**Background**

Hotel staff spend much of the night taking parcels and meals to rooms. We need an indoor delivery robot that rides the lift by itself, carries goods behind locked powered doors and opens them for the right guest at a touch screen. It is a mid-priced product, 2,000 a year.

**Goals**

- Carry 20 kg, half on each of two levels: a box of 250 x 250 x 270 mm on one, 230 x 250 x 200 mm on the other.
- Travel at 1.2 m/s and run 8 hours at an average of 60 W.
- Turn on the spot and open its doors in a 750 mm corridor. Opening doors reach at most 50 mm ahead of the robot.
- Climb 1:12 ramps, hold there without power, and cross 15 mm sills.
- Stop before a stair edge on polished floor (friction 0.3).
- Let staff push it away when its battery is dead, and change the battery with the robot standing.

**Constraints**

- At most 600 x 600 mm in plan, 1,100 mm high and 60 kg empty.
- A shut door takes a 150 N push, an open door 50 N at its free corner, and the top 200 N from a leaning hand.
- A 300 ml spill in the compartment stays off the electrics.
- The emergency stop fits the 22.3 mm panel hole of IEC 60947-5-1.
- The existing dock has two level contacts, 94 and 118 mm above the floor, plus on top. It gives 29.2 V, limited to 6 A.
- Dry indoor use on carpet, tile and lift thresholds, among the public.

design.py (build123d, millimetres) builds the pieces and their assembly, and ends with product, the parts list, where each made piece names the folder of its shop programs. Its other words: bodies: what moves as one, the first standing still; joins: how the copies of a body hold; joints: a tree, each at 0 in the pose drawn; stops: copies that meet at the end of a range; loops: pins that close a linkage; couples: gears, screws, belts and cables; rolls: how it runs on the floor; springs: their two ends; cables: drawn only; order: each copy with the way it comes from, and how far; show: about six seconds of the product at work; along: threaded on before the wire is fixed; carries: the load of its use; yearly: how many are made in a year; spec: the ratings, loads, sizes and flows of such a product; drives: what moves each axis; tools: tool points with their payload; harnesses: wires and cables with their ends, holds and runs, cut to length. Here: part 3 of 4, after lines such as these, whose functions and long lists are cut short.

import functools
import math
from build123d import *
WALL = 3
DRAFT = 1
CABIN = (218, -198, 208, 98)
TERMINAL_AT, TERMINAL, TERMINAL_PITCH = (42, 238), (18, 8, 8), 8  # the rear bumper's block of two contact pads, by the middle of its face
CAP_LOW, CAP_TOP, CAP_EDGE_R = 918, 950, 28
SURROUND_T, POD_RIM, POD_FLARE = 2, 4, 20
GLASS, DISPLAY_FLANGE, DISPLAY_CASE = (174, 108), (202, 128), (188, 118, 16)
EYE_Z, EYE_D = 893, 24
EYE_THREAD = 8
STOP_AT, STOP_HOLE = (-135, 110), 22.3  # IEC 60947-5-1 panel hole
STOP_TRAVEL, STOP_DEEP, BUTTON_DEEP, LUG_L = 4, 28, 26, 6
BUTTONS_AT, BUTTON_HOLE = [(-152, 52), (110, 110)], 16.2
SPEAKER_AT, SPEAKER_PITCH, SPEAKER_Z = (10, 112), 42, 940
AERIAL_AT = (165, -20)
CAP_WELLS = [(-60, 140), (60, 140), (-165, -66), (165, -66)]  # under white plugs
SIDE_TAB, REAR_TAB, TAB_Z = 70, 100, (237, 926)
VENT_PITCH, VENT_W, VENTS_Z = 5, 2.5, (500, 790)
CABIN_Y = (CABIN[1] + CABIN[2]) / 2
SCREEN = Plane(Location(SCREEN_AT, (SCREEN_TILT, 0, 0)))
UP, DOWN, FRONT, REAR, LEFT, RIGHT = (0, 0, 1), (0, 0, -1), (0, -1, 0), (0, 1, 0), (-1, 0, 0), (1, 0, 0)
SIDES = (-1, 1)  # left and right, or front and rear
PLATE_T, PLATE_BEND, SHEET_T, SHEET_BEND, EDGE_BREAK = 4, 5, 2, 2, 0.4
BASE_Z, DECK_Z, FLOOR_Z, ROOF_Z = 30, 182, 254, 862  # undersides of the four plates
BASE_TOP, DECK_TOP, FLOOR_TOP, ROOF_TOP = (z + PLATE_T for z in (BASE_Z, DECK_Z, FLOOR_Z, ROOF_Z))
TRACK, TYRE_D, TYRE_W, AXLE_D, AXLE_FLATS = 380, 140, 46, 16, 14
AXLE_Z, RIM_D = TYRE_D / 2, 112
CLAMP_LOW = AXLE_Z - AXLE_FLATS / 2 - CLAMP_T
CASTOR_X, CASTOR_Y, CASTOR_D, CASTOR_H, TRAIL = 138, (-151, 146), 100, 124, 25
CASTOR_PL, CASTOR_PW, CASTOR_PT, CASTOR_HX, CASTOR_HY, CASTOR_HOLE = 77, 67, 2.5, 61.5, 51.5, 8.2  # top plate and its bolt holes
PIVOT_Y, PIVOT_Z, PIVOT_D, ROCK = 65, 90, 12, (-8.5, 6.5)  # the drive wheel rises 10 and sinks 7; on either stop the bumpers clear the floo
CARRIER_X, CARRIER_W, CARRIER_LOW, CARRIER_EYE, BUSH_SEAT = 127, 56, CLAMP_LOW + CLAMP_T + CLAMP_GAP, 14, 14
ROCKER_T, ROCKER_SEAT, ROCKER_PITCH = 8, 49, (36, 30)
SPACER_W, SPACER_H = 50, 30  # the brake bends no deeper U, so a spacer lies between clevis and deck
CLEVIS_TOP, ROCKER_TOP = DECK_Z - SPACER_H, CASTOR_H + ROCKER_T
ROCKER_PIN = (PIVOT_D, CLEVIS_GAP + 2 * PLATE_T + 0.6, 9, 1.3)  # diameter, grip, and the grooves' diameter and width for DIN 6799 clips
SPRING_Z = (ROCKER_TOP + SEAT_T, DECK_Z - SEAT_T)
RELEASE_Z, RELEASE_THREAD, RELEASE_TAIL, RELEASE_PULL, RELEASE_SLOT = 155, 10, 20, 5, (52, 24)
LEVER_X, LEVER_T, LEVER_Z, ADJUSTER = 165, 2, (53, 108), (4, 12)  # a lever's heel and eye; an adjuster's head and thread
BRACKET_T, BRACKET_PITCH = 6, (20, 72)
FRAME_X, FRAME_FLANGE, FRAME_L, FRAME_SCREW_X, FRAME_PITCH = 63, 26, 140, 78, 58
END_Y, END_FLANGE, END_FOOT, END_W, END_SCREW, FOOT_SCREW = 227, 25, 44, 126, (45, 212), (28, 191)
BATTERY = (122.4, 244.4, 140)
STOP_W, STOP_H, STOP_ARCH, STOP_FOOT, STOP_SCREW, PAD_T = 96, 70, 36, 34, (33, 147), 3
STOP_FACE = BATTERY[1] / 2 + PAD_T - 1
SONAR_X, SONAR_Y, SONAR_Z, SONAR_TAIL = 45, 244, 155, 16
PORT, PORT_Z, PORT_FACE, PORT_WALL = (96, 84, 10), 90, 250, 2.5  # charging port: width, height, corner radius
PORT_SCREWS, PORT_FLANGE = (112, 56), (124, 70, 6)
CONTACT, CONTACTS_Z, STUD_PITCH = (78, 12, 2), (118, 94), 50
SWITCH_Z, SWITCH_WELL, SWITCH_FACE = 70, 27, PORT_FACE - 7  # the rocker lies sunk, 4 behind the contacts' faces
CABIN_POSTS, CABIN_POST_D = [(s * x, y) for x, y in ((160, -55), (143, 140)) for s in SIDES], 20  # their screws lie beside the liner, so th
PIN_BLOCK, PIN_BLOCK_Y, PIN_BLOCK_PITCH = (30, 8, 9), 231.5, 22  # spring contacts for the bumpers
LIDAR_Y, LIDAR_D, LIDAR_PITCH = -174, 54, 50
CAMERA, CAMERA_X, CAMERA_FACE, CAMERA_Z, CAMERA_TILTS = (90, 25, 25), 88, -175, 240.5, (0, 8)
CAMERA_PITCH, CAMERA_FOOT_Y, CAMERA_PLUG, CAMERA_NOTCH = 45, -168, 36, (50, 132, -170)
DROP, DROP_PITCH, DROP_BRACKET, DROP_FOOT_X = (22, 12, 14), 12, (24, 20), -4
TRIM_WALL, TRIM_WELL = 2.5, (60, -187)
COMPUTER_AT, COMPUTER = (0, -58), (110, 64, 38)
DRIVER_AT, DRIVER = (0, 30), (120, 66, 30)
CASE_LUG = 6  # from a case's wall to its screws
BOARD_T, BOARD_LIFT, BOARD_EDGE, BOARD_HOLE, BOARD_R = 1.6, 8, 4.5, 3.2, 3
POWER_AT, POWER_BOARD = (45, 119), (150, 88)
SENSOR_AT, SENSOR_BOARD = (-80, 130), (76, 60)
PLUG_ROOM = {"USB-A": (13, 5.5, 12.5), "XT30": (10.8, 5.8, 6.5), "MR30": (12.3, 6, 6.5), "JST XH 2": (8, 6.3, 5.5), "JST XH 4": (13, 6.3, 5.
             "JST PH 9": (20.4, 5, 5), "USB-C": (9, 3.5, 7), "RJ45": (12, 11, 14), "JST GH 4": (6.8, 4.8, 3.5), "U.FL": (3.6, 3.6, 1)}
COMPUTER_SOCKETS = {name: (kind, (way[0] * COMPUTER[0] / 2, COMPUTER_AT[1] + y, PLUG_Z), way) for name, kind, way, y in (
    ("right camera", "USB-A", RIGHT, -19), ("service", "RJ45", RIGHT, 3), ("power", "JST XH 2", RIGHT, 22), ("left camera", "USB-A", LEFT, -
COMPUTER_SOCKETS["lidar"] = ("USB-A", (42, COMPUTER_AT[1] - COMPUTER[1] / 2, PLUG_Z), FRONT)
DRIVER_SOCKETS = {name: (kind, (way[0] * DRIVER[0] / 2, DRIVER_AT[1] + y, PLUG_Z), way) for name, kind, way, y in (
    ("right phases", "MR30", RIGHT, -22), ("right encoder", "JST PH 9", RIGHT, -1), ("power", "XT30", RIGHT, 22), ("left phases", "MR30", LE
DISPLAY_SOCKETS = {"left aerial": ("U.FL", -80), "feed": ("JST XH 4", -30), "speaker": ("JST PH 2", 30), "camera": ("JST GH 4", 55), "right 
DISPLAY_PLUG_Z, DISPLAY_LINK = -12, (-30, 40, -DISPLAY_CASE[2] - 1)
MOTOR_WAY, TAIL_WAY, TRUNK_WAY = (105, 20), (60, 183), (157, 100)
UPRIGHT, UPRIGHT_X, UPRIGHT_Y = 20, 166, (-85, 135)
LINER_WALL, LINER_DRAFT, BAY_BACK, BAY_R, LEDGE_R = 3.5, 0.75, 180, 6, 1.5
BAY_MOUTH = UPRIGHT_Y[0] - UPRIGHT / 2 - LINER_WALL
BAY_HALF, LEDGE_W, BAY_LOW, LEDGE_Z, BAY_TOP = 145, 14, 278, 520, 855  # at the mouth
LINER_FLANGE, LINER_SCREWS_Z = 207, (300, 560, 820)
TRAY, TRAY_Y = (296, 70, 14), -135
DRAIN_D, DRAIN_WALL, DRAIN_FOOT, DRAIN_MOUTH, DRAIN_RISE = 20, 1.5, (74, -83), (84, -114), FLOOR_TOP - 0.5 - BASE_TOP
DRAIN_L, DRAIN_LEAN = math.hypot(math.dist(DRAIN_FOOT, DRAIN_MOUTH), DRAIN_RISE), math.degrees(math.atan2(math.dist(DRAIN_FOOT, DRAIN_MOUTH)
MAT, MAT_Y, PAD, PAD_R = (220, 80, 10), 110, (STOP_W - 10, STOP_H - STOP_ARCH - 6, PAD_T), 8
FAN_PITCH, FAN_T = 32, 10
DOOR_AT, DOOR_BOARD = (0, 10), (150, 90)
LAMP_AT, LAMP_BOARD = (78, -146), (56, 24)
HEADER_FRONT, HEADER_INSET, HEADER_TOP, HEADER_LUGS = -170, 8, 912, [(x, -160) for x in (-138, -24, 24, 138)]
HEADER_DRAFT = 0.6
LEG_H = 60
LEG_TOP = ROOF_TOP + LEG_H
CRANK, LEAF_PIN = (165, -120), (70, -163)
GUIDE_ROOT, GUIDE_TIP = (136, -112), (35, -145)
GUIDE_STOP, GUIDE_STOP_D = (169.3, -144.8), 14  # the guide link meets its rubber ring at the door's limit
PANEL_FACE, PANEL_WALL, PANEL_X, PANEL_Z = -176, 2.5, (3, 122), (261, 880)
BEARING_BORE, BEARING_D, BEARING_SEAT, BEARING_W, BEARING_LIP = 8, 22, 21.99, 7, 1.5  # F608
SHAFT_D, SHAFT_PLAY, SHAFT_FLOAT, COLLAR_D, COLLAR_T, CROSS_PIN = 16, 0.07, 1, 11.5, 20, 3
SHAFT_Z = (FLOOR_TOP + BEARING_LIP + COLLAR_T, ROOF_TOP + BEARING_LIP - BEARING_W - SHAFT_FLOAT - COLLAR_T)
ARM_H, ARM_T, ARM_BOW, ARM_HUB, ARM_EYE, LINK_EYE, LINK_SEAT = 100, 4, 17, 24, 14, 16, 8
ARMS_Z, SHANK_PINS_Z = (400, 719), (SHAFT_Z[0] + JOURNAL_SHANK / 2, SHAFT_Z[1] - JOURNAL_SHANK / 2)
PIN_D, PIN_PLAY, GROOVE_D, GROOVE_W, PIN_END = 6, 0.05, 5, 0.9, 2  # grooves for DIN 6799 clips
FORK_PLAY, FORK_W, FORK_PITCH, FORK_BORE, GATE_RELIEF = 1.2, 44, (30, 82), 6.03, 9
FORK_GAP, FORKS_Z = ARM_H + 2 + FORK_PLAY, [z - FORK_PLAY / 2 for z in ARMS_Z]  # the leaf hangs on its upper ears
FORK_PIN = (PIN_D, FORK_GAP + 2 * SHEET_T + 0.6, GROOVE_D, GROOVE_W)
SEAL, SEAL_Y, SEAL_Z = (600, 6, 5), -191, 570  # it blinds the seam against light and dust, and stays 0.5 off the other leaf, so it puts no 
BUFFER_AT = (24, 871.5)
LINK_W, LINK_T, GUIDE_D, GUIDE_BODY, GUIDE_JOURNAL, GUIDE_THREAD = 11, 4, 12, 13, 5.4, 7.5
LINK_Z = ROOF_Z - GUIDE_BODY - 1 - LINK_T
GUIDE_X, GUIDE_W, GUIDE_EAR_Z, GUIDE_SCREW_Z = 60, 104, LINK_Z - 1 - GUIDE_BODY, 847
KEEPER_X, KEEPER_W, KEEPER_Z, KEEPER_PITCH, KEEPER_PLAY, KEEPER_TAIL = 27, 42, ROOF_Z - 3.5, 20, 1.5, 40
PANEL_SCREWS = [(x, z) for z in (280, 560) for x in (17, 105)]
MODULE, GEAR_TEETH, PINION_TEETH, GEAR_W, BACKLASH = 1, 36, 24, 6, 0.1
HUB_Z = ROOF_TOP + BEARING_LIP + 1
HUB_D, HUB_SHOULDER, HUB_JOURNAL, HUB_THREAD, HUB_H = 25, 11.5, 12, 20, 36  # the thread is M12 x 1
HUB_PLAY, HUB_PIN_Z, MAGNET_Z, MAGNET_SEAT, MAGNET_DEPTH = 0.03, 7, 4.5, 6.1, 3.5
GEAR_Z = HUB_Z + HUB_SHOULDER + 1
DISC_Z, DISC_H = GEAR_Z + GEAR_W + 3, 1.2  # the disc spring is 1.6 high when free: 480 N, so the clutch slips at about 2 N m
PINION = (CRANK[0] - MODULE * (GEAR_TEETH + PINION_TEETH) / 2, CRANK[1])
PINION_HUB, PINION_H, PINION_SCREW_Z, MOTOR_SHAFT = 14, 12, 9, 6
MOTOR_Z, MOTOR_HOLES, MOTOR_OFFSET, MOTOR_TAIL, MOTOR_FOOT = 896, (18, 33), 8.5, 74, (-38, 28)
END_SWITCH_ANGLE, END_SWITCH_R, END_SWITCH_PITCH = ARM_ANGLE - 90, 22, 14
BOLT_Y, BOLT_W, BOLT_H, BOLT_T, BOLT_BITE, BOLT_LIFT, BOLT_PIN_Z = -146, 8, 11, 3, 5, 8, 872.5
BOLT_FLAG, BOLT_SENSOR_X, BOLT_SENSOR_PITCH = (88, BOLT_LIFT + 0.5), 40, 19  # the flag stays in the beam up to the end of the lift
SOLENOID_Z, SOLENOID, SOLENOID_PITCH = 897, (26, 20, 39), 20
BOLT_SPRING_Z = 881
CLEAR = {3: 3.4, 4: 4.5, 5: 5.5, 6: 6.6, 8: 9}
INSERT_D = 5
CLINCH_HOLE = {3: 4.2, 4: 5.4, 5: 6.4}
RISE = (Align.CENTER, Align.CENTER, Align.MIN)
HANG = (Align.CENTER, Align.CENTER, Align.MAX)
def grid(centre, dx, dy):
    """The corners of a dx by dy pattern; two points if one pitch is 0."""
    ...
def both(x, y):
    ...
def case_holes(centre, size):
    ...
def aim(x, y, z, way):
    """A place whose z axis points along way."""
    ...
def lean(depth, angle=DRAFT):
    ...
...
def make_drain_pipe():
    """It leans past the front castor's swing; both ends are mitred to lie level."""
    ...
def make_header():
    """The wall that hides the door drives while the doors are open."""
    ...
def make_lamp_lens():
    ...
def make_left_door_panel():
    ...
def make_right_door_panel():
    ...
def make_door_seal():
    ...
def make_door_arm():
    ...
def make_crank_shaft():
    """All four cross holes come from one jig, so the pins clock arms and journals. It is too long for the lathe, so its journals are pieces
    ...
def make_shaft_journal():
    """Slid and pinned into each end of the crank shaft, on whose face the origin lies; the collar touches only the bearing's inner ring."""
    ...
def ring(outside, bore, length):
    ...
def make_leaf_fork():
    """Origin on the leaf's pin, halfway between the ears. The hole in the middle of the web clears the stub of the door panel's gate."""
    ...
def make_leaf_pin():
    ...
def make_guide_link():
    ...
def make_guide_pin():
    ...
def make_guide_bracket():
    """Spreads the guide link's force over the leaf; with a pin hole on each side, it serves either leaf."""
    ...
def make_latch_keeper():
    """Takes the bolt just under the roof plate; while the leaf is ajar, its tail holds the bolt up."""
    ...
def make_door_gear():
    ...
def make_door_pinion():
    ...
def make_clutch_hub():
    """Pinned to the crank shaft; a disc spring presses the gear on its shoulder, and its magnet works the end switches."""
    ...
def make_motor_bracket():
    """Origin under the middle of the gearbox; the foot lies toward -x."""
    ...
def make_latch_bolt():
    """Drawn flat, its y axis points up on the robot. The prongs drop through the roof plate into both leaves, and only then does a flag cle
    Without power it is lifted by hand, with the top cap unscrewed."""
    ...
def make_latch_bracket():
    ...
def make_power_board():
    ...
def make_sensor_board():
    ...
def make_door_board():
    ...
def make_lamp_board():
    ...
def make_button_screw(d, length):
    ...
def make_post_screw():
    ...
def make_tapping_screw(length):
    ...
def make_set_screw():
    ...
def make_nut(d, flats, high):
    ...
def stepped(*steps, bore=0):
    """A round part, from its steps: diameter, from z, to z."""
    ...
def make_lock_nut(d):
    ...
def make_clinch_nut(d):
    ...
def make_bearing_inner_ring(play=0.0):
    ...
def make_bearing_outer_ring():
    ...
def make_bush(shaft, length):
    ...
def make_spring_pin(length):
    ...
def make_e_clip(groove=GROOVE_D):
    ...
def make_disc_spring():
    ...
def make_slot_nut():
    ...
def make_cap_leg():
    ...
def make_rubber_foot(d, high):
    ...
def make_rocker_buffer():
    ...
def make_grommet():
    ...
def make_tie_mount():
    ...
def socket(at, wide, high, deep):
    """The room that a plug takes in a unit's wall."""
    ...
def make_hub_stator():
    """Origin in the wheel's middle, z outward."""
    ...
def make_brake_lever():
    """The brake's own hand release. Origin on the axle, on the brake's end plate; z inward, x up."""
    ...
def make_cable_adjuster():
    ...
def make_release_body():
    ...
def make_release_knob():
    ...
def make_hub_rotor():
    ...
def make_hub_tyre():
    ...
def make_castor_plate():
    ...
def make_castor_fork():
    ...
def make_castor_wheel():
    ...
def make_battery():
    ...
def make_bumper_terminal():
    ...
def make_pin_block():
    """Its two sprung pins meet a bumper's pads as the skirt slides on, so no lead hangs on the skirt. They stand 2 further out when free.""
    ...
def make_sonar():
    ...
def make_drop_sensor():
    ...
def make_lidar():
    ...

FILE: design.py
def make_depth_camera():
    with BuildPart() as camera:  # origin on its back, looking along z
        with BuildSketch():
            SlotOverall(*CAMERA[:2])
        extrude(amount=CAMERA[2])
        with Locations(*[(x, 0, CAMERA[2]) for x in (-30, -12, 8, 30)]):
            Cylinder(4, 2, mode=Mode.SUBTRACT)
        extrude(holes((3, both(CAMERA_PITCH / 2, 0))), amount=5, mode=Mode.SUBTRACT)
        add(socket(aim(CAMERA_PLUG, 0, 0, DOWN), 3.5, 9, 7), mode=Mode.SUBTRACT)
    return camera.part


def finned_case(centre, size, sockets):
    with BuildPart() as case:
        Box(*size, align=RISE)
        fillet(case.edges().filter_by(Axis.Z), 3)
        with Locations((0, 0, size[2])), GridLocations(0, 7, 1, 8):
            Box(size[0], 4, 8, mode=Mode.SUBTRACT)
        with BuildSketch():
            RectangleRounded(size[0], size[1] + 2 * CASE_LUG + 9, 3)
            add(holes((CLEAR[3], case_holes((0, 0), size))), mode=Mode.SUBTRACT)
        extrude(amount=SHEET_T)
        for kind, at, way in sockets.values():
            add(socket(Pos(-centre[0], -centre[1], -DECK_TOP) * aim(*at, way), *PLUG_ROOM[kind]), mode=Mode.SUBTRACT)
    return case.part


def make_computer():
    return finned_case(COMPUTER_AT, COMPUTER, COMPUTER_SOCKETS)


def make_wheel_driver():
    return finned_case(DRIVER_AT, DRIVER, DRIVER_SOCKETS)


def make_main_switch():
    with BuildPart() as switch:
        add(stepped((23, 0, 2), (19.8, -14, 0), (20.8, -PORT_WALL - 1.1, -PORT_WALL - 0.1)))
        with Locations(Location((0, 0, 1), (10, 0, 0))):
            Cylinder(8.3, 5.4)
        with Locations((0, 0, -14)), GridLocations(0, 7, 1, 2):
            Box(4.8, 0.8, 8, align=HANG)
    return switch.part


def make_fan():
    with BuildPart() as fan:
        with BuildSketch():
            RectangleRounded(40, 40, 4)
            add(holes((38, [(0, 0)]), (CLEAR[3], grid((0, 0), FAN_PITCH, FAN_PITCH))), mode=Mode.SUBTRACT)
            Circle(11)
        extrude(amount=FAN_T)
        Box(39, 2, 1.5, align=RISE)
        Box(2, 39, 1.5, align=RISE)
        with Locations((0, 0, 5.5)), PolarLocations(13.5, 7):
            Box(8, 8, 0.8, rotation=(40, 0, 0))
    return fan.part


def make_door_motor():
    with BuildPart() as motor:  # origin on the mounting face; the shaft points down, the motor lies toward +y
        with BuildSketch():
            with Locations((0, MOTOR_OFFSET)):
                RectangleRounded(32, 46, 3)
        extrude(amount=25)
        with Locations(aim(0, 0, 12.5, REAR)):
            add(stepped((24.4, 31.5, 62.5), (23, 62.5, MOTOR_TAIL)))
        Cylinder(5, 0.8, align=HANG)
        Cylinder(MOTOR_SHAFT / 2 + 0.05, 44.2, mode=Mode.SUBTRACT)
        extrude(holes((3, grid((0, MOTOR_OFFSET), *MOTOR_HOLES))), amount=5, mode=Mode.SUBTRACT)
    return motor.part


def make_door_motor_shaft():
    with BuildPart() as shaft:
        add(stepped((MOTOR_SHAFT, -14, 22)))
        with Locations((MOTOR_SHAFT - 0.5, 0, -14)):
            Box(MOTOR_SHAFT, MOTOR_SHAFT, 11, align=RISE, mode=Mode.SUBTRACT)
    return shaft.part


def make_end_switch():
    with BuildPart() as switch:  # it senses toward -x
        with BuildSketch():
            RectangleRounded(12, 20, 2)
            add(holes((3.2, grid((0, 0), 0, END_SWITCH_PITCH))), mode=Mode.SUBTRACT)
        extrude(amount=SHEET_T)
        Box(12, 7, 8, align=RISE)
    return switch.part


def make_bolt_sensor():
    with BuildPart() as sensor:  # its beam crosses the gap 1.5 above the locked bolt's flag
        with BuildSketch():
            RectangleRounded(8, 26, 2)
            add(holes((3.2, grid((0, 0), 0, BOLT_SENSOR_PITCH))), mode=Mode.SUBTRACT)
        extrude(amount=SHEET_T)
        with GridLocations(0, 8.5, 1, 2):
            Box(6, 3.5, BOLT_H + 4, align=RISE)
    return sensor.part


def make_solenoid():
    with BuildPart() as frame:
        Box(*SOLENOID, align=RISE)
        Cylinder(4.05, 30, align=RISE, mode=Mode.SUBTRACT)
        with Locations(*[aim(x, SOLENOID[1] / 2, z - SOLENOID_Z, FRONT) for x, z in SOLENOID_SCREWS]):
            Cylinder(1.5, 3.5, align=RISE, mode=Mode.SUBTRACT)
    return frame.part


def make_solenoid_plunger():
    with BuildPart() as plunger:  # origin on its cross hole
        add(stepped((8, -4, SOLENOID_Z + 30 - BOLT_LIFT - BOLT_PIN_Z), (12, BOLT_SPRING_Z - BOLT_PIN_Z - 1, BOLT_SPRING_Z - BOLT_PIN_Z)))
        Box(8, BOLT_T + 0.2, 9.4, mode=Mode.SUBTRACT)
        Cylinder(CROSS_PIN / 2, 9, rotation=(90, 0, 0), mode=Mode.SUBTRACT)
    return plunger.part


def make_eye_camera():
    with BuildPart() as camera:  # origin on the header's front
        add(stepped((EYE_D, 0, HEADER_FRONT - CABIN[1]), (16, -EYE_THREAD, 0)))
        fillet(camera.edges().group_by(Axis.Z)[-1], 1.5)
        with Locations((0, 0, HEADER_FRONT - CABIN[1])):
            Cone(4, 8, 2, align=HANG, mode=Mode.SUBTRACT)
    return camera.part


def make_display():
    with BuildPart() as display:  # origin on the pod's face
        for size, corner, z, high in ((GLASS, 2.7, 0, SURROUND_T), (DISPLAY_FLANGE, 12, 0, -1), (DISPLAY_CASE[:2], 6, -1, -DISPLAY_CASE[2])):
            with BuildSketch(Plane.XY.offset(z)):
                RectangleRounded(*size, corner)
            extrude(amount=high)
        for kind, x in DISPLAY_SOCKETS.values():
            add(socket(aim(x, DISPLAY_CASE[1] / 2, DISPLAY_PLUG_Z, REAR), *PLUG_ROOM[kind]), mode=Mode.SUBTRACT)
        add(socket(aim(*DISPLAY_LINK, DOWN), *PLUG_ROOM["USB-C"]), mode=Mode.SUBTRACT)
    return display.part


def make_speaker():
    with BuildPart() as speaker:
        with BuildSketch():
            RectangleRounded(52, 52, 5)
            add(holes((CLEAR[3], grid((0, 0), SPEAKER_PITCH, SPEAKER_PITCH))), mode=Mode.SUBTRACT)
        extrude(amount=-3)
        with Locations((0, 0, -3)):
            Cone(14, 24, 15, align=HANG)
        add(stepped((40, -32, -18)))
        Cone(8, 22, 10, align=HANG, mode=Mode.SUBTRACT)
    return speaker.part


def make_aerial():
    with BuildPart() as aerial:
        Box(15, 60, 1, align=HANG)
        with Locations((0, 26, 0)):
            Box(5, 8, 4, align=HANG)
    return aerial.part


def make_stop_body():
    with BuildPart() as body:
        add(stepped((29.5, 0, 6), (22, -14, 0), (20, -STOP_DEEP, -14)))
        Cylinder(8.05, 2 * (4 + STOP_TRAVEL), mode=Mode.SUBTRACT)
        with Locations((0, 0, -STOP_DEEP)), GridLocations(9, 9, 2, 2):
            Box(2.8, 0.5, LUG_L, align=HANG)
    return body.part


def make_stop_head():
    with BuildPart() as head:
        add(stepped((16, -4, 12), (30, 6 + STOP_TRAVEL, 27)))
        fillet(head.edges().group_by(Axis.Z)[-1], 6)
    return head.part


def make_push_button():
    with BuildPart() as button:
        add(stepped((18, 0, 2), (12, 2, 4), (16, -15, 0), (14, -BUTTON_DEEP, -15)))
        with Locations((0, 0, -BUTTON_DEEP)), GridLocations(8, 0, 2, 1):
            Box(0.5, 2.8, LUG_L, align=HANG)
    return button.part


# ================================================================ Places
def level(points, z, way=UP):
    return [aim(x, y, z, way) for x, y in points]


def copies(piece, places):
    return [at * piece for at in places]

def heading(side, start, end, z):
    """At start with the x axis toward end, on the left (-1) or right (1) door."""
    return Pos(side * start[0], start[1], z) * Rot(Z=math.degrees(math.atan2(end[1] - start[1], side * (end[0] - start[0]))))


def on_doors(points, y):
    return [aim(s * x, y, z, REAR) for s in SIDES for x, z in points]


HANDS = [(0, -1, "left"), (1, 1, "right")]
ENDS = [(0, -1, "front"), (1, 1, "rear")]
OVER = Rot(X=180)
TURNED = [Rot(Z=180), Rot(Z=0)]  # a piece drawn for the right or the rear serves the left or the front too
WHEELS = [aim(s * TRACK / 2, 0, AXLE_Z, (s, 0, 0)) for s in SIDES]
SWIVELS = [at * Rot(Z=-90) for at in level(CASTORS, CASTOR_H)]
CARRIERS = both(CARRIER_X, 0)
ADJUSTERS = [aim(s * (CARRIER_X - CARRIER_W / 2), 0, LEVER_Z[1], (-s, 0, 0)) for s in SIDES]
RELEASE = aim(0, END_Y, RELEASE_Z, REAR)
ROCKER_PINS = [aim(x, y, PIVOT_Z, RIGHT) for x, y in PIVOTS]
CAMERAS = [Pos(X=s * CAMERA_X) * seat * turn for s, seat, turn in zip(SIDES, CAMERA_SEATS, TURNED)]
DROP_SENSORS = [at * DROP_SEAT for at in DROP_BRACKETS]
DRAINS = [heading(s, DRAIN_FOOT, DRAIN_MOUTH, BASE_TOP) * Rot(Y=DRAIN_LEAN) for s in SIDES]
FAN_SCREWS = grid((0, VENTS_Z[1]), FAN_PITCH, FAN_PITCH)
SONARS = [aim(k * SONAR_X, s * END_Y, SONAR_Z, (0, s, 0)) for s in SIDES for k in SIDES]
STUDS = [(x, z) for height in CONTACTS_Z for x, z in both(STUD_PITCH / 2, height)]
RING_Y = PORT_FACE - PORT_WALL - 3.2  # each ring terminal lies between two nuts, so that no plastic is in its clamp
LINER_SCREWS = [(s * UPRIGHT_X, z) for s in SIDES for z in LINER_SCREWS_Z]
BEARINGS = [Pos(s * CRANK[0], CRANK[1], z + BEARING_LIP) for s in SIDES for z in (FLOOR_TOP, ROOF_TOP)]
ARMS = [heading(s, CRANK, LEAF_PIN, z) * Rot(X=90 - 90 * s) for s in SIDES for z in ARMS_Z]
FORKS = [Pos(s * LEAF_PIN[0], LEAF_PIN[1], z) for s in SIDES for z in FORKS_Z]
BUFFERS = [aim(x, HEADER_FRONT + lean(z - ROOF_TOP, HEADER_DRAFT), z, REAR) * Rot(X=-HEADER_DRAFT) for x, z in both(*BUFFER_AT)]
GUIDE_PINS = [at for s in SIDES for at in (aim(s * GUIDE_TIP[0], GUIDE_TIP[1], GUIDE_EAR_Z, UP), aim(s * GUIDE_ROOT[0], GUIDE_ROOT[1], ROOF_Z, DOWN))]
DOOR_STOPS = level(both(*GUIDE_STOP), ROOF_Z, DOWN)
HUBS = [at * Pos(-END_SWITCH_R, 0, HUB_Z - ROOF_TOP) for at in END_SWITCHES[::2]]
PINIONS = [Pos(s * PINION[0], PINION[1]) * turn for s, turn in zip(SIDES, TURNED)]
TIES = {  # where the harnesses are tied down: the piece, the mount's seat, its face's direction, the bundle's direction
    "tail": ("Deck-1", (20, TAIL_WAY[1], DECK_Z), DOWN, RIGHT),
    "front sensors": ("Battery stop-1", (0, -STOP_FACE - PLATE_T, 85), FRONT, LEFT),
    "rear sensors": ("Battery stop-2", (0, STOP_FACE + PLATE_T, 85), REAR, LEFT),
    "pack lead": ("Battery stop-2", (-33, STOP_FACE + PLATE_T, 85), REAR, UP),
    "front riser": ("Deck-1", (-78, 132, DECK_Z), DOWN, REAR),
    "rear riser": ("Deck-1", (-24, 178, DECK_TOP), UP, RIGHT),
    "front bumper": ("Nose wall-1", (-53, SHEET_T - END_Y, PORT_Z), REAR, UP),
    "rear bumper": ("Tail wall-1", (53, END_Y - SHEET_T, PORT_Z), FRONT, UP),
    "sensor deck": ("Deck-1", (-96, 178, DECK_TOP), UP, LEFT),
    "trunk top": ("Roof plate-1", (108, 72, ROOF_TOP), UP, LEFT),
    **{f"wall {k}": ("Frame wall-1", (-FRAME_X - SHEET_T, y, 165), LEFT, REAR) for k, y in enumerate((-58, 58))},
    **{f"{name} {k}": (upright, (s * UPRIGHT_X, UPRIGHT_Y[1] - UPRIGHT / 2, z), FRONT, UP) for name, upright, s in (("link", "Upright-3", -1), ("trunk", "Upright-4", 1)) for k, z in enumerate(range(300, 821, 130))},
    "link deck": ("Deck-1", (-156, 38, DECK_TOP), UP, REAR),
    "link top": ("Roof plate-1", (-138, 36, ROOF_TOP), UP, FRONT),
    **{f"{end} drop {k}": ("Deck-1", (x, y, DECK_TOP), UP, LEFT) for end, y in (("front", -122), ("rear", 203)) for k, x in enumerate((108, 0, -108))},
    **{f"front drop {k}": ("Deck-1", (-182, y, DECK_TOP), UP, REAR) for k, y in enumerate((-70, 50), 3)},
    **{f"{hand} wheel": (f"Frame wall-{i + 1}", (s * (FRAME_X + SHEET_T), -42, 112), (s, 0, 0), UP) for i, s, hand in HANDS},
    **{f"{hand} deck": ("Deck-1", (s * 130, -3, DECK_TOP), UP, FRONT) for _, s, hand in HANDS},
    **{f"{hand} door": ("Roof plate-1", (s * 132, -68, ROOF_TOP), UP, REAR) for _, s, hand in HANDS},
    **{name: ("Roof plate-1", (*at, ROOF_TOP), UP, REAR) for name, at in (("latch", (18, -80)), ("bolt sensor", (BOLT_SENSOR_X, -90)), ("eye", (-18, -80)), ("fan", (-14, 120)))},
    **{f"{hand} cap": ("Top cap-1", (x, 70, CAP_TOP - WALL), DOWN, RIGHT) for hand, x in (("left", -85), ("right", 60))},
}


if __name__ == "__main__":
    m3, m4, m5, m6 = make_button_screw(3, 6), make_button_screw(4, 10), make_button_screw(5, 10), make_button_screw(6, 10)
    assembly = Compound(children=[
        Pos(Z=BASE_Z) * make_base_plate(),  # Base plate-1
        *copies(make_frame_wall(), TURNED),  # Frame wall
        Rot(Z=180) * make_nose_wall(),  # Nose wall-1
        Pos() * make_tail_wall(),  # Tail wall-1
        *copies(make_battery_stop(), TURNED),  # Battery stop
        *copies(make_clinch_nut(5), level(FRAME_SCREWS, BASE_TOP + SHEET_T)),  # Lower frame nut
        *copies(make_clinch_nut(5), level(FRAME_SCREWS + END_SCREWS, DECK_Z - SHEET_T, DOWN)),  # Upper frame nut
        *copies(m5, level(FRAME_SCREWS, BASE_Z, DOWN)),  # Base screw
        *copies(make_button_screw(5, 8), level(FOOT_SCREWS, BASE_TOP + SHEET_T) + level(STOP_SCREWS, BASE_TOP + PLATE_T)),  # Foot screw
        *copies(m5, level(FRAME_SCREWS + END_SCREWS, DECK_TOP)),  # Deck screw
        Pos(Z=BASE_TOP) * make_battery(),  # Battery-1
        *copies(make_battery_pad(), [aim(0, s * (BATTERY[1] / 2 - 1), BASE_TOP + (STOP_H + STOP_ARCH) / 2, (0, s, 0)) for s in SIDES]),  # Battery pad
        *copies(make_foam_mat(), [Pos(Z=DECK_Z - MAT[2]) * Rot(Z=90), Pos(0, MAT_Y, FLOOR_TOP), Pos(0, MAT_Y, FLOOR_TOP + MAT[2])]),  # Foam mat
        *copies(make_rocker_clevis(), level(PIVOTS, 0)),  # Rocker clevis
        *copies(make_clevis_spacer(), level(PIVOTS, CLEVIS_TOP + SPACER_H / 2, FRONT)),  # Clevis spacer
        *copies(make_button_screw(6, 40), level(CLEVIS_SCREWS, DECK_TOP)),  # Clevis screw
        *copies(make_rocker_pin(), ROCKER_PINS),  # Rocker pin
        *copies(make_e_clip(ROCKER_PIN[2]), [at * flip * Pos(Z=ROCKER_PIN[1] / 2) for at in ROCKER_PINS for flip in (OVER, Pos())]),  # Rocker pin clip
        *copies(make_wheel_carrier(), level(CARRIERS, 0, RIGHT)),  # Wheel carrier
        *copies(make_bush(PIVOT_D, 15), [at * flip * Pos(Z=CARRIER_W / 2) for at in ROCKER_PINS for flip in (OVER, Pos())]),  # Carrier bush
        *copies(make_rocker_arm(), [Pos(s * CARRIER_X, 0, CASTOR_H + ROCKER_T / 2) * Rot(Y=90 - 90 * s) for s in SIDES]),  # Rocker arm
        *copies(make_button_screw(6, 20), level(ROCKER_SCREWS, ROCKER_TOP)),  # Rocker screw
        *copies(make_rocker_spring(), level(ROCKER_SPRINGS, SPRING_Z[0])),  # Rocker spring
        *copies(make_spring_seat(), level(ROCKER_SPRINGS, ROCKER_TOP) + level(ROCKER_SPRINGS, DECK_Z, DOWN)),  # Spring seat
        *copies(make_axle_clamp(), level(CARRIERS, CLAMP_LOW)),  # Axle clamp
        *copies(make_button_screw(6, 20), level(CLAMP_SCREWS, CLAMP_LOW, DOWN)),  # Clamp screw
        *copies(make_rocker_buffer(), level(BUMP_STOPS, DECK_Z)),  # Bump stop
        *copies(make_rocker_buffer(), level(DROOP_STOPS, DECK_Z)),  # Droop stop
        *copies(m6, level(BUMP_STOPS + DROOP_STOPS, DECK_TOP)),  # Buffer screw
        *copies(make_hub_stator(), WHEELS),  # Hub stator
        *copies(make_hub_rotor(), WHEELS),  # Hub rotor
        *copies(make_hub_tyre(), WHEELS),  # Hub tyre
        *copies(make_brake_lever(), [Plane((s * LEVER_X, 0, AXLE_Z), x_dir=UP, z_dir=(-s, 0, 0)).location for s in SIDES]),  # Brake lever
        *copies(make_cable_adjuster(), ADJUSTERS),  # Cable adjuster
        RELEASE * make_release_body(),  # Release body-1
        RELEASE * make_release_knob(),  # Release knob-1
        RELEASE * OVER * Pos(Z=SHEET_T) * make_nut(RELEASE_THREAD, 14, 3),  # Release nut-1
        Pos(Z=DECK_Z) * make_deck(),  # Deck-1
        *copies(make_castor_bracket(), [Pos(x, y) * TURNED[x > 0] for x, y in CASTORS[:2]]),  # Castor bracket
        *copies(m6, level(BRACKET_SCREWS, DECK_TOP)),  # Bracket screw
        *copies(make_button_screw(8, 25), level(CASTOR_SCREWS, CASTOR_H - CASTOR_PT, DOWN)),  # Castor screw
        *copies(make_lock_nut(8), level(CASTOR_SCREWS[:8], CASTOR_H + BRACKET_T) + level(CASTOR_SCREWS[8:], ROCKER_TOP)),  # Castor nut
        *copies(make_castor_plate(), SWIVELS),  # Castor plate
        *copies(make_castor_fork(), SWIVELS),  # Castor fork
        *copies(make_castor_wheel(), SWIVELS),  # Castor wheel
        *copies(make_sonar(), SONARS),  # Sonar
        *copies(make_nut(18, 24, 4), [at * OVER * Pos(Z=SHEET_T) for at in SONARS]),  # Sonar nut
        *copies(make_drop_sensor_bracket(), DROP_BRACKETS[::3]),  # Drop sensor bracket
        *copies(make_mirrored_drop_sensor_bracket(), DROP_BRACKETS[1:3]),  # Mirrored drop sensor bracket
        *copies(make_drop_sensor(), DROP_SENSORS),  # Drop sensor
        *copies(make_button_screw(3, 16), [at * hole for at, hand in zip(DROP_SENSORS, DROP_HANDS) for hole in level(both(DROP_PITCH / 2, 0), -hand * DROP[2] / 2, (0, 0, -hand))]),  # Drop sensor screw
        aim(0, END_Y, PORT_Z, REAR) * make_charging_port(),  # Charging port-1
        *copies(m3, [aim(x, END_Y + SHEET_T, z, REAR) for x, z in grid((0, PORT_Z), *PORT_SCREWS)]),  # Port screw
        *copies(make_clinch_nut(3), [aim(x, END_Y - SHEET_T, z, FRONT) for x, z in grid((0, PORT_Z), *PORT_SCREWS)]),  # Port nut
        *copies(make_charging_contact(), [aim(0, PORT_FACE, z, REAR) for z in CONTACTS_Z]),  # Charging contact
        *copies(stepped((4, 0, 15)), [aim(x, PORT_FACE + CONTACT[2], z, FRONT) for x, z in STUDS]),  # Contact stud
        *copies(make_nut(4, 7, 3.2), [aim(x, PORT_FACE - PORT_WALL, z, FRONT) for x, z in STUDS]),  # Contact nut
        *copies(make_lock_nut(4), [aim(x, RING_Y - 0.8, z, FRONT) for x, z in STUDS[1::2]]),  # Terminal nut
        aim(0, SWITCH_FACE, SWITCH_Z, REAR) * make_main_switch(),  # Main switch-1
        *copies(make_grommet(), level(DECK_WAYS, DECK_Z) + level(both(*TRUNK_WAY), FLOOR_Z) + level(both(*TRUNK_WAY), ROOF_Z)),  # Grommet
        Pos(0, LIDAR_Y, DECK_TOP) * make_lidar(),  # Lidar-1
        Pos(X=-CAMERA_X) * make_camera_bracket(),  # Camera bracket-1
        Pos(X=CAMERA_X) * make_tilted_camera_bracket(),  # Tilted camera bracket-1
        *copies(make_depth_camera(), CAMERAS),  # Depth camera
        *copies(m3, [at * hole for at in CAMERAS for hole in level(both(CAMERA_PITCH / 2, 0), -SHEET_T, DOWN)]),  # Camera screw
        *copies(make_button_screw(3, 5), level(LIDAR_SCREWS + CAMERA_FEET + DROP_FEET, DECK_TOP + SHEET_T)),  # Sensor screw
        Pos(*COMPUTER_AT, DECK_TOP) * make_computer(),  # Computer-1
        Pos(*DRIVER_AT, DECK_TOP) * make_wheel_driver(),  # Wheel driver-1
        *copies(m3, level(CASE_SCREWS + both(*TRIM_WELL), DECK_TOP + SHEET_T)),  # Case screw
        *copies(ring(CLINCH_HOLE[3], 3, PLATE_T + BOARD_LIFT), level(DECK_STANDOFFS, DECK_Z) + level(ROOF_STANDOFFS, ROOF_Z)),  # Board standoff
        Pos(*POWER_AT, DECK_TOP + BOARD_LIFT) * make_power_board(),  # Power board-1
        Pos(*SENSOR_AT, DECK_TOP + BOARD_LIFT) * make_sensor_board(),  # Sensor board-1
        Pos(*DOOR_AT, ROOF_TOP + BOARD_LIFT) * make_door_board(),  # Door board-1
        *copies(make_lamp_board(), level(both(*LAMP_AT), ROOF_TOP + BOARD_LIFT)),  # Lamp board
        *copies(m3, level(DECK_STANDOFFS, DECK_TOP + BOARD_LIFT + BOARD_T) + level(ROOF_STANDOFFS, ROOF_TOP + BOARD_LIFT + BOARD_T)),  # Board screw
        *copies(make_tie_mount(), [Plane(at, x_dir=along, z_dir=way).location for _, at, way, along in TIES.values()]),  # Tie mount
        Pos() * make_slot_trim(),  # Slot trim-1
        *copies(make_cabin_post(), level(CABIN_POSTS, DECK_TOP)),  # Cabin post
        *copies(make_post_screw(), level(CABIN_POSTS, DECK_Z, DOWN) + level(CABIN_POSTS, FLOOR_TOP)),  # Cabin post screw
        Pos() * make_floor_plate(),  # Floor plate-1
        Pos() * make_roof_plate(),  # Roof plate-1
        *copies(make_upright(), level(UPRIGHTS, FLOOR_TOP)),  # Upright
        *copies(make_button_screw(5, 16), level(UPRIGHTS, FLOOR_Z, DOWN) + level(UPRIGHTS, ROOF_TOP)),  # Upright screw
        Pos() * make_liner(),  # Liner-1
        *copies(make_slot_nut(), [aim(x, BAY_MOUTH + LINER_WALL, z, FRONT) for x, z in LINER_SCREWS]),  # Slot nut
        *copies(make_button_screw(4, 8), [aim(x, BAY_MOUTH, z, FRONT) for x, z in LINER_SCREWS]),  # Liner screw
        aim(0, BAY_BACK + LINER_WALL, VENTS_Z[1], REAR) * make_fan(),  # Fan-1
        *copies(make_button_screw(3, 20), [aim(x, BAY_BACK, z, FRONT) for x, z in FAN_SCREWS]),  # Fan screw
        *copies(make_lock_nut(3), [aim(x, BAY_BACK + LINER_WALL + FAN_T, z, REAR) for x, z in FAN_SCREWS]),  # Fan nut
        Pos(0, BAY_MOUTH, LEDGE_Z) * Rot(X=LINER_DRAFT) * make_shelf(),  # Shelf-1
        *copies(stepped((INSERT_D, -6, 0), bore=4), [aim(x, BAY_BACK, z, FRONT) for x, z in SHELF_SCREWS]),  # Insert
        *copies(make_button_screw(4, 8), [aim(x, BAY_BACK - WALL, z, FRONT) for x, z in SHELF_SCREWS]),  # Shelf screw
        Pos(0, TRAY_Y, FLOOR_TOP) * make_drip_tray(),  # Drip tray-1
        *copies(make_drain_pipe(), DRAINS),  # Drain pipe
        *copies(make_lamp_lens(), level(both(*LAMP_AT), ROOF_TOP)),  # Lamp lens
        Pos() * make_header(),  # Header-1
        aim(0, HEADER_FRONT, EYE_Z, FRONT) * make_eye_camera(),  # Eye camera-1
        Pos() * make_left_door_skin(),  # Left door skin-1
        Pos() * make_right_door_skin(),  # Right door skin-1
        Pos() * make_left_door_panel(),  # Left door panel-1
        Pos() * make_right_door_panel(),  # Right door panel-1
        Pos(-PANEL_X[0], PANEL_FACE, SEAL_Z) * Rot(Z=DRAFT) * Pos(Y=SEAL_Y - PANEL_FACE) * Rot(Y=90) * make_door_seal(),  # Door seal-1
        *copies(make_rubber_foot(10, 6), BUFFERS),  # Door buffer
        *copies(make_tapping_screw(9.5), on_doors(PANEL_SCREWS, PANEL_FACE)),  # Panel screw
        *copies(make_tapping_screw(13), on_doors(FORK_SCREWS, PANEL_FACE + SHEET_T)),  # Fork screw
        *copies(make_tapping_screw(13), on_doors(GUIDE_SCREWS, PANEL_FACE + PLATE_T)),  # Guide bracket screw
        *copies(make_tapping_screw(16), on_doors(KEEPER_SCREWS, PANEL_FACE + PLATE_T + SHEET_T)),  # Keeper screw
        *copies(make_leaf_fork(), FORKS),  # Leaf fork
        *copies(make_leaf_pin(), FORKS),  # Leaf pin
        *copies(make_e_clip(), [at * flip * Pos(Z=FORK_PIN[1] / 2) for at in FORKS for flip in (OVER, Pos())]),  # Leaf pin clip
        *copies(make_door_arm(), ARMS),  # Door arm
        *copies(make_bush(PIN_D, 8), [at * Pos(Z=FORK_PLAY / 2) * flip * Pos(Z=ARM_H / 2) for at in FORKS for flip in (OVER, Pos())]),  # Arm bush
        *copies(make_spring_pin(ARM_HUB), [at * Rot(Y=90) for at in ARMS]),  # Arm pin
        *copies(make_guide_bracket(), level(both(GUIDE_X, 0), 0)),  # Guide bracket
        *copies(make_latch_keeper(), level(both(KEEPER_X, 0), 0)),  # Latch keeper
        *copies(make_guide_link(), [heading(s, GUIDE_ROOT, GUIDE_TIP, LINK_Z) for s in SIDES]),  # Guide link
        *copies(make_guide_pin(), GUIDE_PINS + DOOR_STOPS),  # Guide pin
        *copies(make_bush(PIN_D, 4), [at * Pos(Z=GUIDE_BODY + 1) * OVER for at in GUIDE_PINS]),  # Link bush
        *copies(ring(GUIDE_STOP_D, PIN_D, 5), [at * Pos(Z=GUIDE_BODY) for at in DOOR_STOPS]),  # Door stop ring
        *copies(make_e_clip(), [at * Pos(Z=GUIDE_BODY + GUIDE_JOURNAL) for at in GUIDE_PINS + DOOR_STOPS]),  # Guide pin clip
        *copies(m4, level(both(*GUIDE_TIP), GUIDE_EAR_Z - PLATE_T, DOWN)),  # Guide tip screw
        *copies(m4, level(both(*GUIDE_ROOT) + both(*GUIDE_STOP), ROOF_TOP)),  # Guide root screw
        *copies(make_bearing_outer_ring(), BEARINGS),  # Bearing outer ring
        *copies(make_bearing_inner_ring(), BEARINGS),  # Bearing inner ring
        *copies(make_crank_shaft(), [heading(s, CRANK, LEAF_PIN, SHAFT_Z[0]) for s in SIDES]),  # Crank shaft
        *copies(make_shaft_journal(), [heading(s, CRANK, LEAF_PIN, z) * flip for s in SIDES for z, flip in zip(SHAFT_Z, (OVER, Pos()))]),  # Shaft journal
        *copies(make_spring_pin(SHAFT_D), [heading(s, CRANK, LEAF_PIN, z) * Rot(Y=90) for s in SIDES for z in SHANK_PINS_Z]),  # Journal pin
        *copies(make_clutch_hub(), HUBS),  # Clutch hub
        *copies(make_spring_pin(24), [at * aim(0, 0, HUB_PIN_Z, FRONT) for at in HUBS]),  # Hub pin
        *copies(stepped((6, 0, 3)), [at * aim(HUB_D / 2 - MAGNET_DEPTH, 0, MAGNET_Z, RIGHT) for at in HUBS]),  # Magnet
        *copies(ring(HUB_D, 12.2, 1), [Pos(s * CRANK[0], CRANK[1], z) for s in SIDES for z in (GEAR_Z - 1, GEAR_Z + GEAR_W)]),  # Friction washer
        *copies(make_door_gear(), [at * Rot(Z=180 / GEAR_TEETH) for at in level(both(*CRANK), GEAR_Z)]),  # Door gear
        *copies(ring(HUB_D, 12.2, 2), level(both(*CRANK), DISC_Z - 2)),  # Pressure washer
        *copies(make_disc_spring(), level(both(*CRANK), DISC_Z)),  # Clutch spring
        *copies(make_nut(HUB_JOURNAL, 18, 6), level(both(*CRANK), DISC_Z + DISC_H)),  # Clutch nut
        *copies(make_nut(HUB_JOURNAL, 18, 6), level(both(*CRANK), DISC_Z + DISC_H + 6)),  # Clutch lock nut
        *copies(make_motor_bracket(), [Pos(*seat) * turn for seat, turn in zip(MOTOR_SEATS, TURNED)]),  # Motor bracket
        *copies(make_door_motor(), level(both(*PINION), MOTOR_Z)),  # Door motor
        *copies(make_door_motor_shaft(), [at * Pos(Z=MOTOR_Z) for at in PINIONS]),  # Door motor shaft
        *copies(m3, level([p for seat in MOTOR_SEATS for p in grid(seat, *MOTOR_HOLES)], MOTOR_Z - SHEET_T, DOWN)),  # Motor screw
        *copies(make_door_pinion(), [at * Pos(Z=GEAR_Z) for at in PINIONS]),  # Door pinion
        *copies(make_set_screw(), [at * aim(MOTOR_SHAFT / 2 + 3.5, 0, GEAR_Z + PINION_SCREW_Z, RIGHT) for at in PINIONS]),  # Set screw
        *copies(make_end_switch(), END_SWITCHES),  # End switch
        *copies(m3, level(END_SWITCH_SCREWS + HEADER_LUGS + MOTOR_FEET + LATCH_FEET + BOLT_SENSOR_SCREWS, ROOF_TOP + SHEET_T)),  # Roof screw
        Pos() * make_latch_bracket(),  # Latch bracket-1
        Pos(0, BOLT_Y, SOLENOID_Z) * make_solenoid(),  # Solenoid-1
        Pos(0, BOLT_Y, BOLT_PIN_Z) * make_solenoid_plunger(),  # Solenoid plunger-1
        Pos(0, BOLT_Y, BOLT_SPRING_Z) * ring(10, 9, SOLENOID_Z - BOLT_SPRING_Z),  # Solenoid spring-1
        *copies(make_button_screw(3, 5), [aim(x, BOLT_Y + SOLENOID[1] / 2 + SHEET_T, z, REAR) for x, z in SOLENOID_SCREWS]),  # Solenoid screw
        aim(0, BOLT_Y + BOLT_T / 2, ROOF_TOP, FRONT) * make_latch_bolt(),  # Latch bolt-1
        aim(0, BOLT_Y, BOLT_PIN_Z, FRONT) * make_spring_pin(10),  # Latch pin-1
        Pos(BOLT_SENSOR_X, BOLT_Y, ROOF_TOP) * make_bolt_sensor(),  # Bolt sensor-1
        *copies(make_side_shell(), [Pos(Y=2 * CABIN_Y) * Rot(Z=180), Pos()]),  # Side shell
        Pos() * make_rear_shell(),  # Rear shell-1
        *copies(make_clinch_nut(4), [aim(x, y, z, way) * OVER * Pos(Z=PLATE_T) for z in TAB_Z for x, y, way in TABS]),  # Shell nut
        *copies(m4, [aim(x, y, z, way) * Pos(Z=WALL) for x, y, way in TABS for z in TAB_Z]),  # Shell screw
        Pos() * make_top_cap(),  # Top cap-1
        SCREEN.location * make_display(),  # Display-1
        SCREEN.location * make_screen_surround(),  # Screen surround-1
        Pos(*STOP_AT, CAP_TOP) * make_stop_body(),  # Stop button-1
        Pos(*STOP_AT, CAP_TOP) * make_stop_head(),  # Stop button head-1
        aim(*STOP_AT, CAP_TOP - WALL, DOWN) * make_nut(22, 27, 5),  # Stop button nut-1
        *copies(make_push_button(), level(BUTTONS_AT, CAP_TOP)),  # Cap button
        *copies(make_nut(16, 19, 3), level(BUTTONS_AT, CAP_TOP - WALL, DOWN) + [aim(0, HEADER_FRONT + WALL, EYE_Z, REAR)]),  # Panel nut
        Pos(*SPEAKER_AT, SPEAKER_Z) * make_speaker(),  # Cap speaker-1
        *copies(make_tapping_screw(9.5), level(grid(SPEAKER_AT, SPEAKER_PITCH, SPEAKER_PITCH), SPEAKER_Z - 3, DOWN)),  # Speaker screw
        *copies(make_aerial(), level(both(*AERIAL_AT), CAP_TOP - WALL)),  # Aerial

        *copies(make_cap_leg(), level(CAP_WELLS, ROOF_TOP)),  # Cap leg
        *copies(make_clinch_nut(4), level(CAP_WELLS, ROOF_Z, DOWN)),  # Cap leg nut
        *copies(m4, level(CAP_WELLS, LEG_TOP + SHEET_T)),  # Cap screw
        *copies(stepped((15, 0, 1), (12.3, -6, 0)), level(CAP_WELLS, CAP_TOP)),  # Screw plug
        Pos() * make_front_skirt(),  # Front skirt-1
        Pos() * make_rear_skirt(),  # Rear skirt-1
        *copies(make_bumper(), TURNED[::-1]),  # Bumper
        *copies(make_bumper_terminal(), TURNED),  # Bumper terminal
        *copies(make_pin_block(), [turn * Pos(TERMINAL_AT[0], PIN_BLOCK_Y, BASE_TOP) for turn in TURNED]),  # Pin block
        *copies(make_button_screw(3, 12), level(PIN_BLOCK_SCREWS, BASE_TOP + PIN_BLOCK[2])),  # Pin block screw
        *copies(make_skirt_stay(), STAYS),  # Skirt stay
        *copies(m6, level(STAY_SCREWS, DECK_TOP)),  # Stay screw
        *copies(make_button_screw(4, 12), SKIRT_SCREWS),  # Skirt screw
    ])


# ================================================================ Pieces
def made(material, finish, *names):
    return {name: {"folder": name.lower().replace(" ", "_"), "material": material, "finish": finish} for name in names}


def standard(size, *names):
    return {name: {"bought": size} for name in names}


def unit(sold_as, material, finish, grams, threads=()):
    return {"bought": sold_as, "material": material, "finish": finish, "grams": grams, **({"threads": list(threads)} if threads else {})}


def thread(d, pitch, start, way, length, male=False):
    return {"male": male, "d": d, "pitch": pitch, "from": start, "to": tuple(Vector(start) + Vector(way) * length)}


WHITE = "#f2f1ec plastic"
HUB_MOTOR = "brushless hub servo motor 5.5 inch, 24 V 150 W, 5 N m, with two ball bearings, a 1024-line encoder and a spring-applied 5 N m brake with a 25 N hand release lever"
CASTOR = "swivel castor, top plate 77 x 67, 100 x 25 polyurethane, 75 kg"
DOOR_MOTOR = "worm gear motor 24 V 10 rpm, 1 N m, 46 x 32, shaft 6 mm, with Hall encoder"
LATCH_SOLENOID = "pull solenoid 12 V 6 W, frame 39 x 26 x 20, stroke 8, with return spring"
STOP_BUTTON = "emergency stop button 22 mm, low 30 mm head, twist release, 2 NC"
RELEASE_CONTROL = "twist-lock pull control M10 with two Bowden cables"
SAFETY_EDGE = "hollow rubber safety edge with contact strip, 8k2 end resistor and two gold-plated pads, formed to the skirt"
BEARING = "flanged ball bearing F608-2RS, 8 x 22 x 7"

PIECES = {
    **made("PC-ABS", WHITE, "Front skirt", "Rear skirt", "Side shell", "Rear shell", "Left door skin", "Right door skin", "Left door panel", "Right door panel", "Top cap"),
    **made("ABS", WHITE, "Liner", "Shelf"),
    **made("ABS", "dark grey plastic", "Header"),
    **made("ABS", "black plastic", "Slot trim"),
    **made("PC-ABS V0", "black plastic", "Charging port"),
    **made("PP", "light grey plastic", "Drip tray"),
    **made("acrylic", "#05070f plastic", "Screen surround"),
    **made("acrylic", "clear", "Lamp lens"),
    **made("mild steel S235", "black paint", "Base plate", "Deck", "Frame wall", "Nose wall", "Tail wall", "Camera bracket", "Tilted camera bracket", "Drop sensor bracket", "Mirrored drop sensor bracket"),
    **made("mild steel S235", "zinc steel", "Castor bracket", "Rocker clevis", "Skirt stay", "Battery stop", "Motor bracket", "Latch bracket"),
    **made("structural steel S355", "zinc steel", "Axle clamp", "Rocker arm", "Leaf fork", "Guide bracket", "Latch keeper"),
    **made("stainless steel 304", "stainless steel", "Guide link", "Latch bolt"),
    **made("stainless steel 303", "stainless steel", "Rocker pin", "Leaf pin", "Guide pin"),
    **made("free-cutting steel 11SMnPb30", "zinc steel", "Cabin post"),
    **made("steel C45", "zinc steel", "Crank shaft"),
    **made("steel C45", "blackened steel", "Shaft journal"),
    **made("free-cutting steel 11SMnPb30", "blackened steel", "Clutch hub", "Door pinion"),
    **made("aluminium 5052-H32", "aluminium", "Roof plate"),
    **made("aluminium 5052-H32", "black paint", "Floor plate"),
    **made("aluminium 6061-T6", "aluminium", "Clevis spacer", "Wheel carrier"),
    **made("aluminium 6063-T6", "aluminium", "Upright", "Door arm"),
    **made("brass C360", "brass", "Door gear"),
    **made("brass C260", "nickel", "Charging contact"),
    **made("foam", "black foam", "Battery pad", "Foam mat", "Door seal"),
    **made("FR4", "green", "Power board", "Sensor board", "Door board"),
    **made("FR4", "white", "Lamp board"),
    **made("spring steel", "zinc steel", "Rocker spring"),
    **made("PP", "black plastic", "Spring seat"),
    **made("PVC", "grey plastic", "Drain pipe"),
    **standard("ISO7380 M3x5", "Sensor screw", "Solenoid screw"),
    **standard("ISO7380 M3x6", "Port screw", "Camera screw", "Case screw", "Board screw", "Motor screw", "Roof screw"),
    **standard("ISO7380 M3x12", "Pin block screw"),
    **standard("ISO7380 M3x16", "Drop sensor screw"),
    **standard("ISO7380 M3x20", "Fan screw"),
    **standard("ISO7380 M4x8", "Liner screw", "Shelf screw"),
    **standard("ISO7380 M4x10", "Guide tip screw", "Guide root screw", "Shell screw", "Cap screw"),
    "Skirt screw": {"bought": "ISO7380 M4x12", "finish": "white paint"},
    **standard("ISO7380 M5x8", "Foot screw"),
    **standard("ISO7380 M5x10", "Base screw", "Deck screw"),
    **standard("ISO7380 M5x16", "Upright screw"),
    **standard("ISO7380 M6x10", "Bracket screw", "Buffer screw", "Stay screw"),
    **standard("ISO7380 M6x20", "Clamp screw", "Rocker screw"),
    **standard("ISO7380 M6x40", "Clevis screw"),
    **standard("ISO4017 M8x16", "Cabin post screw"),
    **standard("ISO7380 M8x25", "Castor screw"),
    **standard("ISO7040 M8", "Castor nut"),
    **standard("ISO10511 M4", "Terminal nut"),
    **standard("ISO10511 M3", "Fan nut"),
    **standard("ISO4026 M3x4", "Set screw"),
    **standard("TAPPING 2.9x9.5", "Panel screw", "Speaker screw"),
    **standard("TAPPING 2.9x13", "Fork screw", "Guide bracket screw"),
    **standard("TAPPING 2.9x16", "Keeper screw"),
    **standard("CLINCH M5", "Lower frame nut", "Upper frame nut"),
    **standard("CLINCH M4", "Shell nut", "Cap leg nut"),
    **standard("CLINCH M3", "Port nut"),
    **standard("STANDOFF M3x12", "Board standoff"),
    **standard("STUD M4x15", "Contact stud"),
    **standard("INSERT M4x6", "Insert"),
    **standard("ISO4032 M4", "Contact nut"),
    **standard("ISO4035 M12x1", "Clutch nut", "Clutch lock nut"),
    **standard("DIN6799 5", "Leaf pin clip", "Guide pin clip"),
    **standard("DIN6799 9", "Rocker pin clip"),
    **standard("MAGNET 6x3", "Magnet"),
    **standard("FOOT 10x6", "Door buffer"),
    "Carrier bush": unit("flanged plain bush 12 x 14 x 15, flange 20, plastic", "filled pa6 with solid lubricant", "dark grey plastic", 1.1),
    "Arm bush": unit("flanged plain bush 6 x 8 x 8, flange 12, plastic", "filled pa6 with solid lubricant", "dark grey plastic", 0.35),
    "Link bush": unit("flanged plain bush 6 x 8 x 4, flange 12, plastic", "filled pa6 with solid lubricant", "dark grey plastic", 0.22),
    "Bearing outer ring": unit(BEARING, "bearing steel", "steel", 10),
    "Bearing inner ring": unit(BEARING, "bearing steel", "steel", 3),
    "Arm pin": unit("spring pin ISO 8752 3 x 24", "spring steel", "blackened steel", 0.9),
    "Hub pin": unit("spring pin ISO 8752 3 x 24", "spring steel", "blackened steel", 0.9),
    "Journal pin": unit("spring pin ISO 8752 3 x 16", "spring steel", "blackened steel", 0.6),
    "Latch pin": unit("spring pin ISO 8752 3 x 10", "spring steel", "blackened steel", 0.4),
    "Friction washer": unit("clutch friction washer 12.2 x 25 x 1", "phenolic friction lining", "brown", 0.7),
    "Pressure washer": unit("hardened support washer 12.2 x 25 x 2", "steel", "steel", 5.9),
    "Clutch spring": unit("Belleville washer 25 x 12.2 x 0.7, 1.6 high when free, 480 N as fitted", "spring steel 51CrV4", "phosphated, dark grey", 2),
    **dict.fromkeys(("Bump stop", "Droop stop"), unit("rubber buffer 25 x 40 with one M6 hole", "rubber", "black rubber", 32, [thread(6, 1, (0, 0, 0), DOWN, 8)])),
    "Door stop ring": unit("buffer ring 6 x 14 x 5, 90 Shore A", "rubber NBR", "black rubber", 0.8),
    "Slot nut": unit("slot nut M4 with spring ball, for a 6 mm slot", "zinc steel", "zinc steel", 2.4, [thread(4, 0.7, (0, 0, -0.6), DOWN, 4.4)]),
    "Cap leg": unit("hexagon standoff M4 x 60, male and female", "brass", "nickel", 21, [thread(4, 0.7, (0, 0, 0), DOWN, 6, male=True), thread(4, 0.7, (0, 0, LEG_H), DOWN, 10)]),
    "Screw plug": unit("push-in cover plug 12", "silicone", WHITE, 1),
    "Grommet": unit("rubber grommet, hole 25, bore 19, for 4 mm plate", "rubber", "black rubber", 3.5) | {"flexible": True},
    "Tie mount": unit("self-adhesive cable tie mount 19 x 19", "PA6", "white plastic", 0.8),
    "Sonar nut": unit("panel nut M18 x 1", "PA6", "black plastic", 1.2, [thread(18, 1, (0, 0, 0), UP, 4)]),
    "Panel nut": unit("panel nut M16 x 1", "brass", "nickel", 2.6, [thread(16, 1, (0, 0, 0), UP, 3)]),
    "Stop button nut": unit("panel nut M22 x 1.5", "PA6", "grey plastic", 1.5, [thread(22, 1.5, (0, 0, 0), UP, 5)]),
    "Release nut": unit("panel nut M10 x 1", "brass", "nickel", 2.3, [thread(RELEASE_THREAD, 1, (0, 0, 0), UP, 3)]),
    "Release body": unit(RELEASE_CONTROL, "brass", "nickel", 15, [thread(RELEASE_THREAD, 1, (0, 0, 0), DOWN, RELEASE_TAIL, male=True)]),
    "Release knob": unit(RELEASE_CONTROL, "stainless steel 304", "#c0281e plastic", 9),
    "Cable adjuster": unit("Bowden cable adjuster M6 with lock nut", "brass", "nickel", 5, [thread(6, 1, (0, 0, 0), DOWN, ADJUSTER[1], male=True)]),
    "Brake lever": unit(HUB_MOTOR, "zinc steel", "zinc steel", 15),
    "Hub stator": unit(HUB_MOTOR, "steel", "steel", 1800),
    "Hub rotor": unit(HUB_MOTOR, "aluminium", "aluminium", 1150),
    "Hub tyre": unit(HUB_MOTOR, "rubber", "black rubber", 300),
    "Castor plate": unit(CASTOR, "zinc steel", "zinc steel", 153),
    "Castor fork": unit(CASTOR, "zinc steel", "zinc steel", 215),
    "Castor wheel": unit(CASTOR, "polyurethane", "dark grey", 150),
    "Battery": unit("LiFePO4 battery pack 25.6 V 20 Ah, 20 A, with BMS protection, thermistor and 25 A terminal fuse", "cased cells", "#22324a plastic", 5400),
    "Wheel driver": unit("two-channel hub servo driver 24 V, 2 x 15 A, 30 A peak, with two brake outputs, CAN", "aluminium", "black paint", 380),
    "Computer": unit("fanless navigation computer 24 V 12 W, wide-range input, with IMU, Ethernet and terminated CAN", "aluminium", "dark grey paint", 420),
    "Lidar": unit("planar time-of-flight lidar 25 m, 5 V 2 W, with USB lead", "PC", "black plastic", 180),
    "Depth camera": unit("stereo depth camera 90 x 25 x 25, 5 V 2 W, USB-C", "aluminium", "black paint", 72, [thread(3, 0.5, (x, y, 0), UP, 5) for x, y in both(CAMERA_PITCH / 2, 0)]),
    "Sonar": unit("ultrasonic sensor M18, 5 V 0.1 W, RS485, with lead", "ABS", WHITE, 18, [thread(18, 1, (0, 0, 0), DOWN, 16, male=True)]),
    "Drop sensor": unit("time-of-flight drop sensor 2 m, 3 degree beam, 5 V 0.2 W, open-collector pulse-width output, with lead", "ABS", "black plastic", 8),
    "Bumper": unit(SAFETY_EDGE, "rubber EPDM", "black rubber", 95),
    "Bumper terminal": unit(SAFETY_EDGE, "PBT", "black plastic", 1),
    "Pin block": unit("spring-loaded connector, two gold-plated pins of 4 mm stroke, 1 A, flange mount, with lead", "PBT", "black plastic", 4),
    "Main switch": unit("round rocker switch, hole 20, on-off, 10 A", "PA6", "black plastic", 5.7),
    "Fan": unit("fan 40 x 10, 12 V 1 W", "PBT", "black plastic", 14),
    "Door motor": unit(DOOR_MOTOR, "zinc alloy", "zinc alloy", 155, [thread(3, 0.5, (x, y, 0), UP, 5) for x, y in grid((0, MOTOR_OFFSET), *MOTOR_HOLES)]),
    "Door motor shaft": unit(DOOR_MOTOR, "steel", "steel", 8.6),
    "End switch": unit("Hall proximity sensor 5 V, open collector, flange mount, with lead", "PA6", "black plastic", 3),
    "Bolt sensor": unit("slotted photo sensor 5 V 0.1 W, gap 5, open collector, with lead", "PBT", "black plastic", 3),
    "Solenoid": unit(LATCH_SOLENOID, "zinc steel", "zinc steel", 85, [thread(3, 0.5, (x, SOLENOID[1] / 2, z - SOLENOID_Z), FRONT, 5) for x, z in SOLENOID_SCREWS]),
    "Solenoid plunger": unit(LATCH_SOLENOID, "steel", "steel", 19),
    "Solenoid spring": unit(LATCH_SOLENOID, "spring steel", "steel", 0.3),
    "Eye camera": unit("panel camera M16, 5 V 0.8 W, with USB lead", "aluminium", "#3a2216 paint", 26, [thread(16, 1, (0, 0, 0), DOWN, EYE_THREAD, male=True)]),
    "Display": unit("8 inch touch screen computer 12 V 8 W, with Wi-Fi, 4G and audio amplifier", "glass", "#1638c8 plastic", 480),
    "Cap speaker": unit("voice speaker with a square frame 52, 4 ohm, 5 W", "zinc steel", "black paint", 106),
    "Aerial": unit("self-adhesive Wi-Fi and 4G aerial with U.FL lead", "polyimide", "black plastic", 2),
    "Stop button": unit(STOP_BUTTON, "PA6", "black plastic", 16, [thread(22, 1.5, (0, 0, 0), DOWN, 14, male=True)]),
    "Stop button head": unit(STOP_BUTTON, "PA6", "#6e1410 plastic", 8),
    "Cap button": unit("short-body momentary button M16, with solder lugs, 3 A", "stainless steel 304", "dark grey paint", 16, [thread(16, 1, (0, 0, 0), DOWN, 15, male=True)]),
}


# ================================================================ Bodies, joints and joins
def some(name, count, lot=0):
    """The names of count copies: the first lot of them, the second, and so on."""
    return [f"{name}-{lot * count + k + 1}" for k in range(count)]


def join(how, host, *lots):
    return [[copy, host, how] for lot in lots for copy in lot]


def hinge(name, on, at, axis, **more):
    return {"name": name, "type": "hinge", "on": on, "moves": name, "at": at, "axis": axis, **more}


def slide(name, at, axis, span, **more):
    return {"name": name, "type": "slide", "on": "chassis", "moves": name, "at": at, "axis": axis, "range": span, **more}


BODIES = {"chassis": ["Base plate-1"], "latch": ["Solenoid plunger-1", "Latch bolt-1", "Latch pin-1"], "stop button": ["Stop button head-1"], "brake release": ["Release knob-1"]}
JOINTS = [slide("latch", (0, BOLT_Y, SOLENOID_Z), UP, (0, BOLT_LIFT)), slide("stop button", (*STOP_AT, CAP_TOP), DOWN, (0, STOP_TRAVEL), holds_by=["Stop button head-1", "Stop button-1"]),
          slide("brake release", (0, END_Y, RELEASE_Z), REAR, (0, RELEASE_PULL), holds_by=["Release knob-1", "Release body-1"])]
LEVER_SWING = math.degrees(RELEASE_PULL / (LEVER_Z[1] - LEVER_Z[0]))
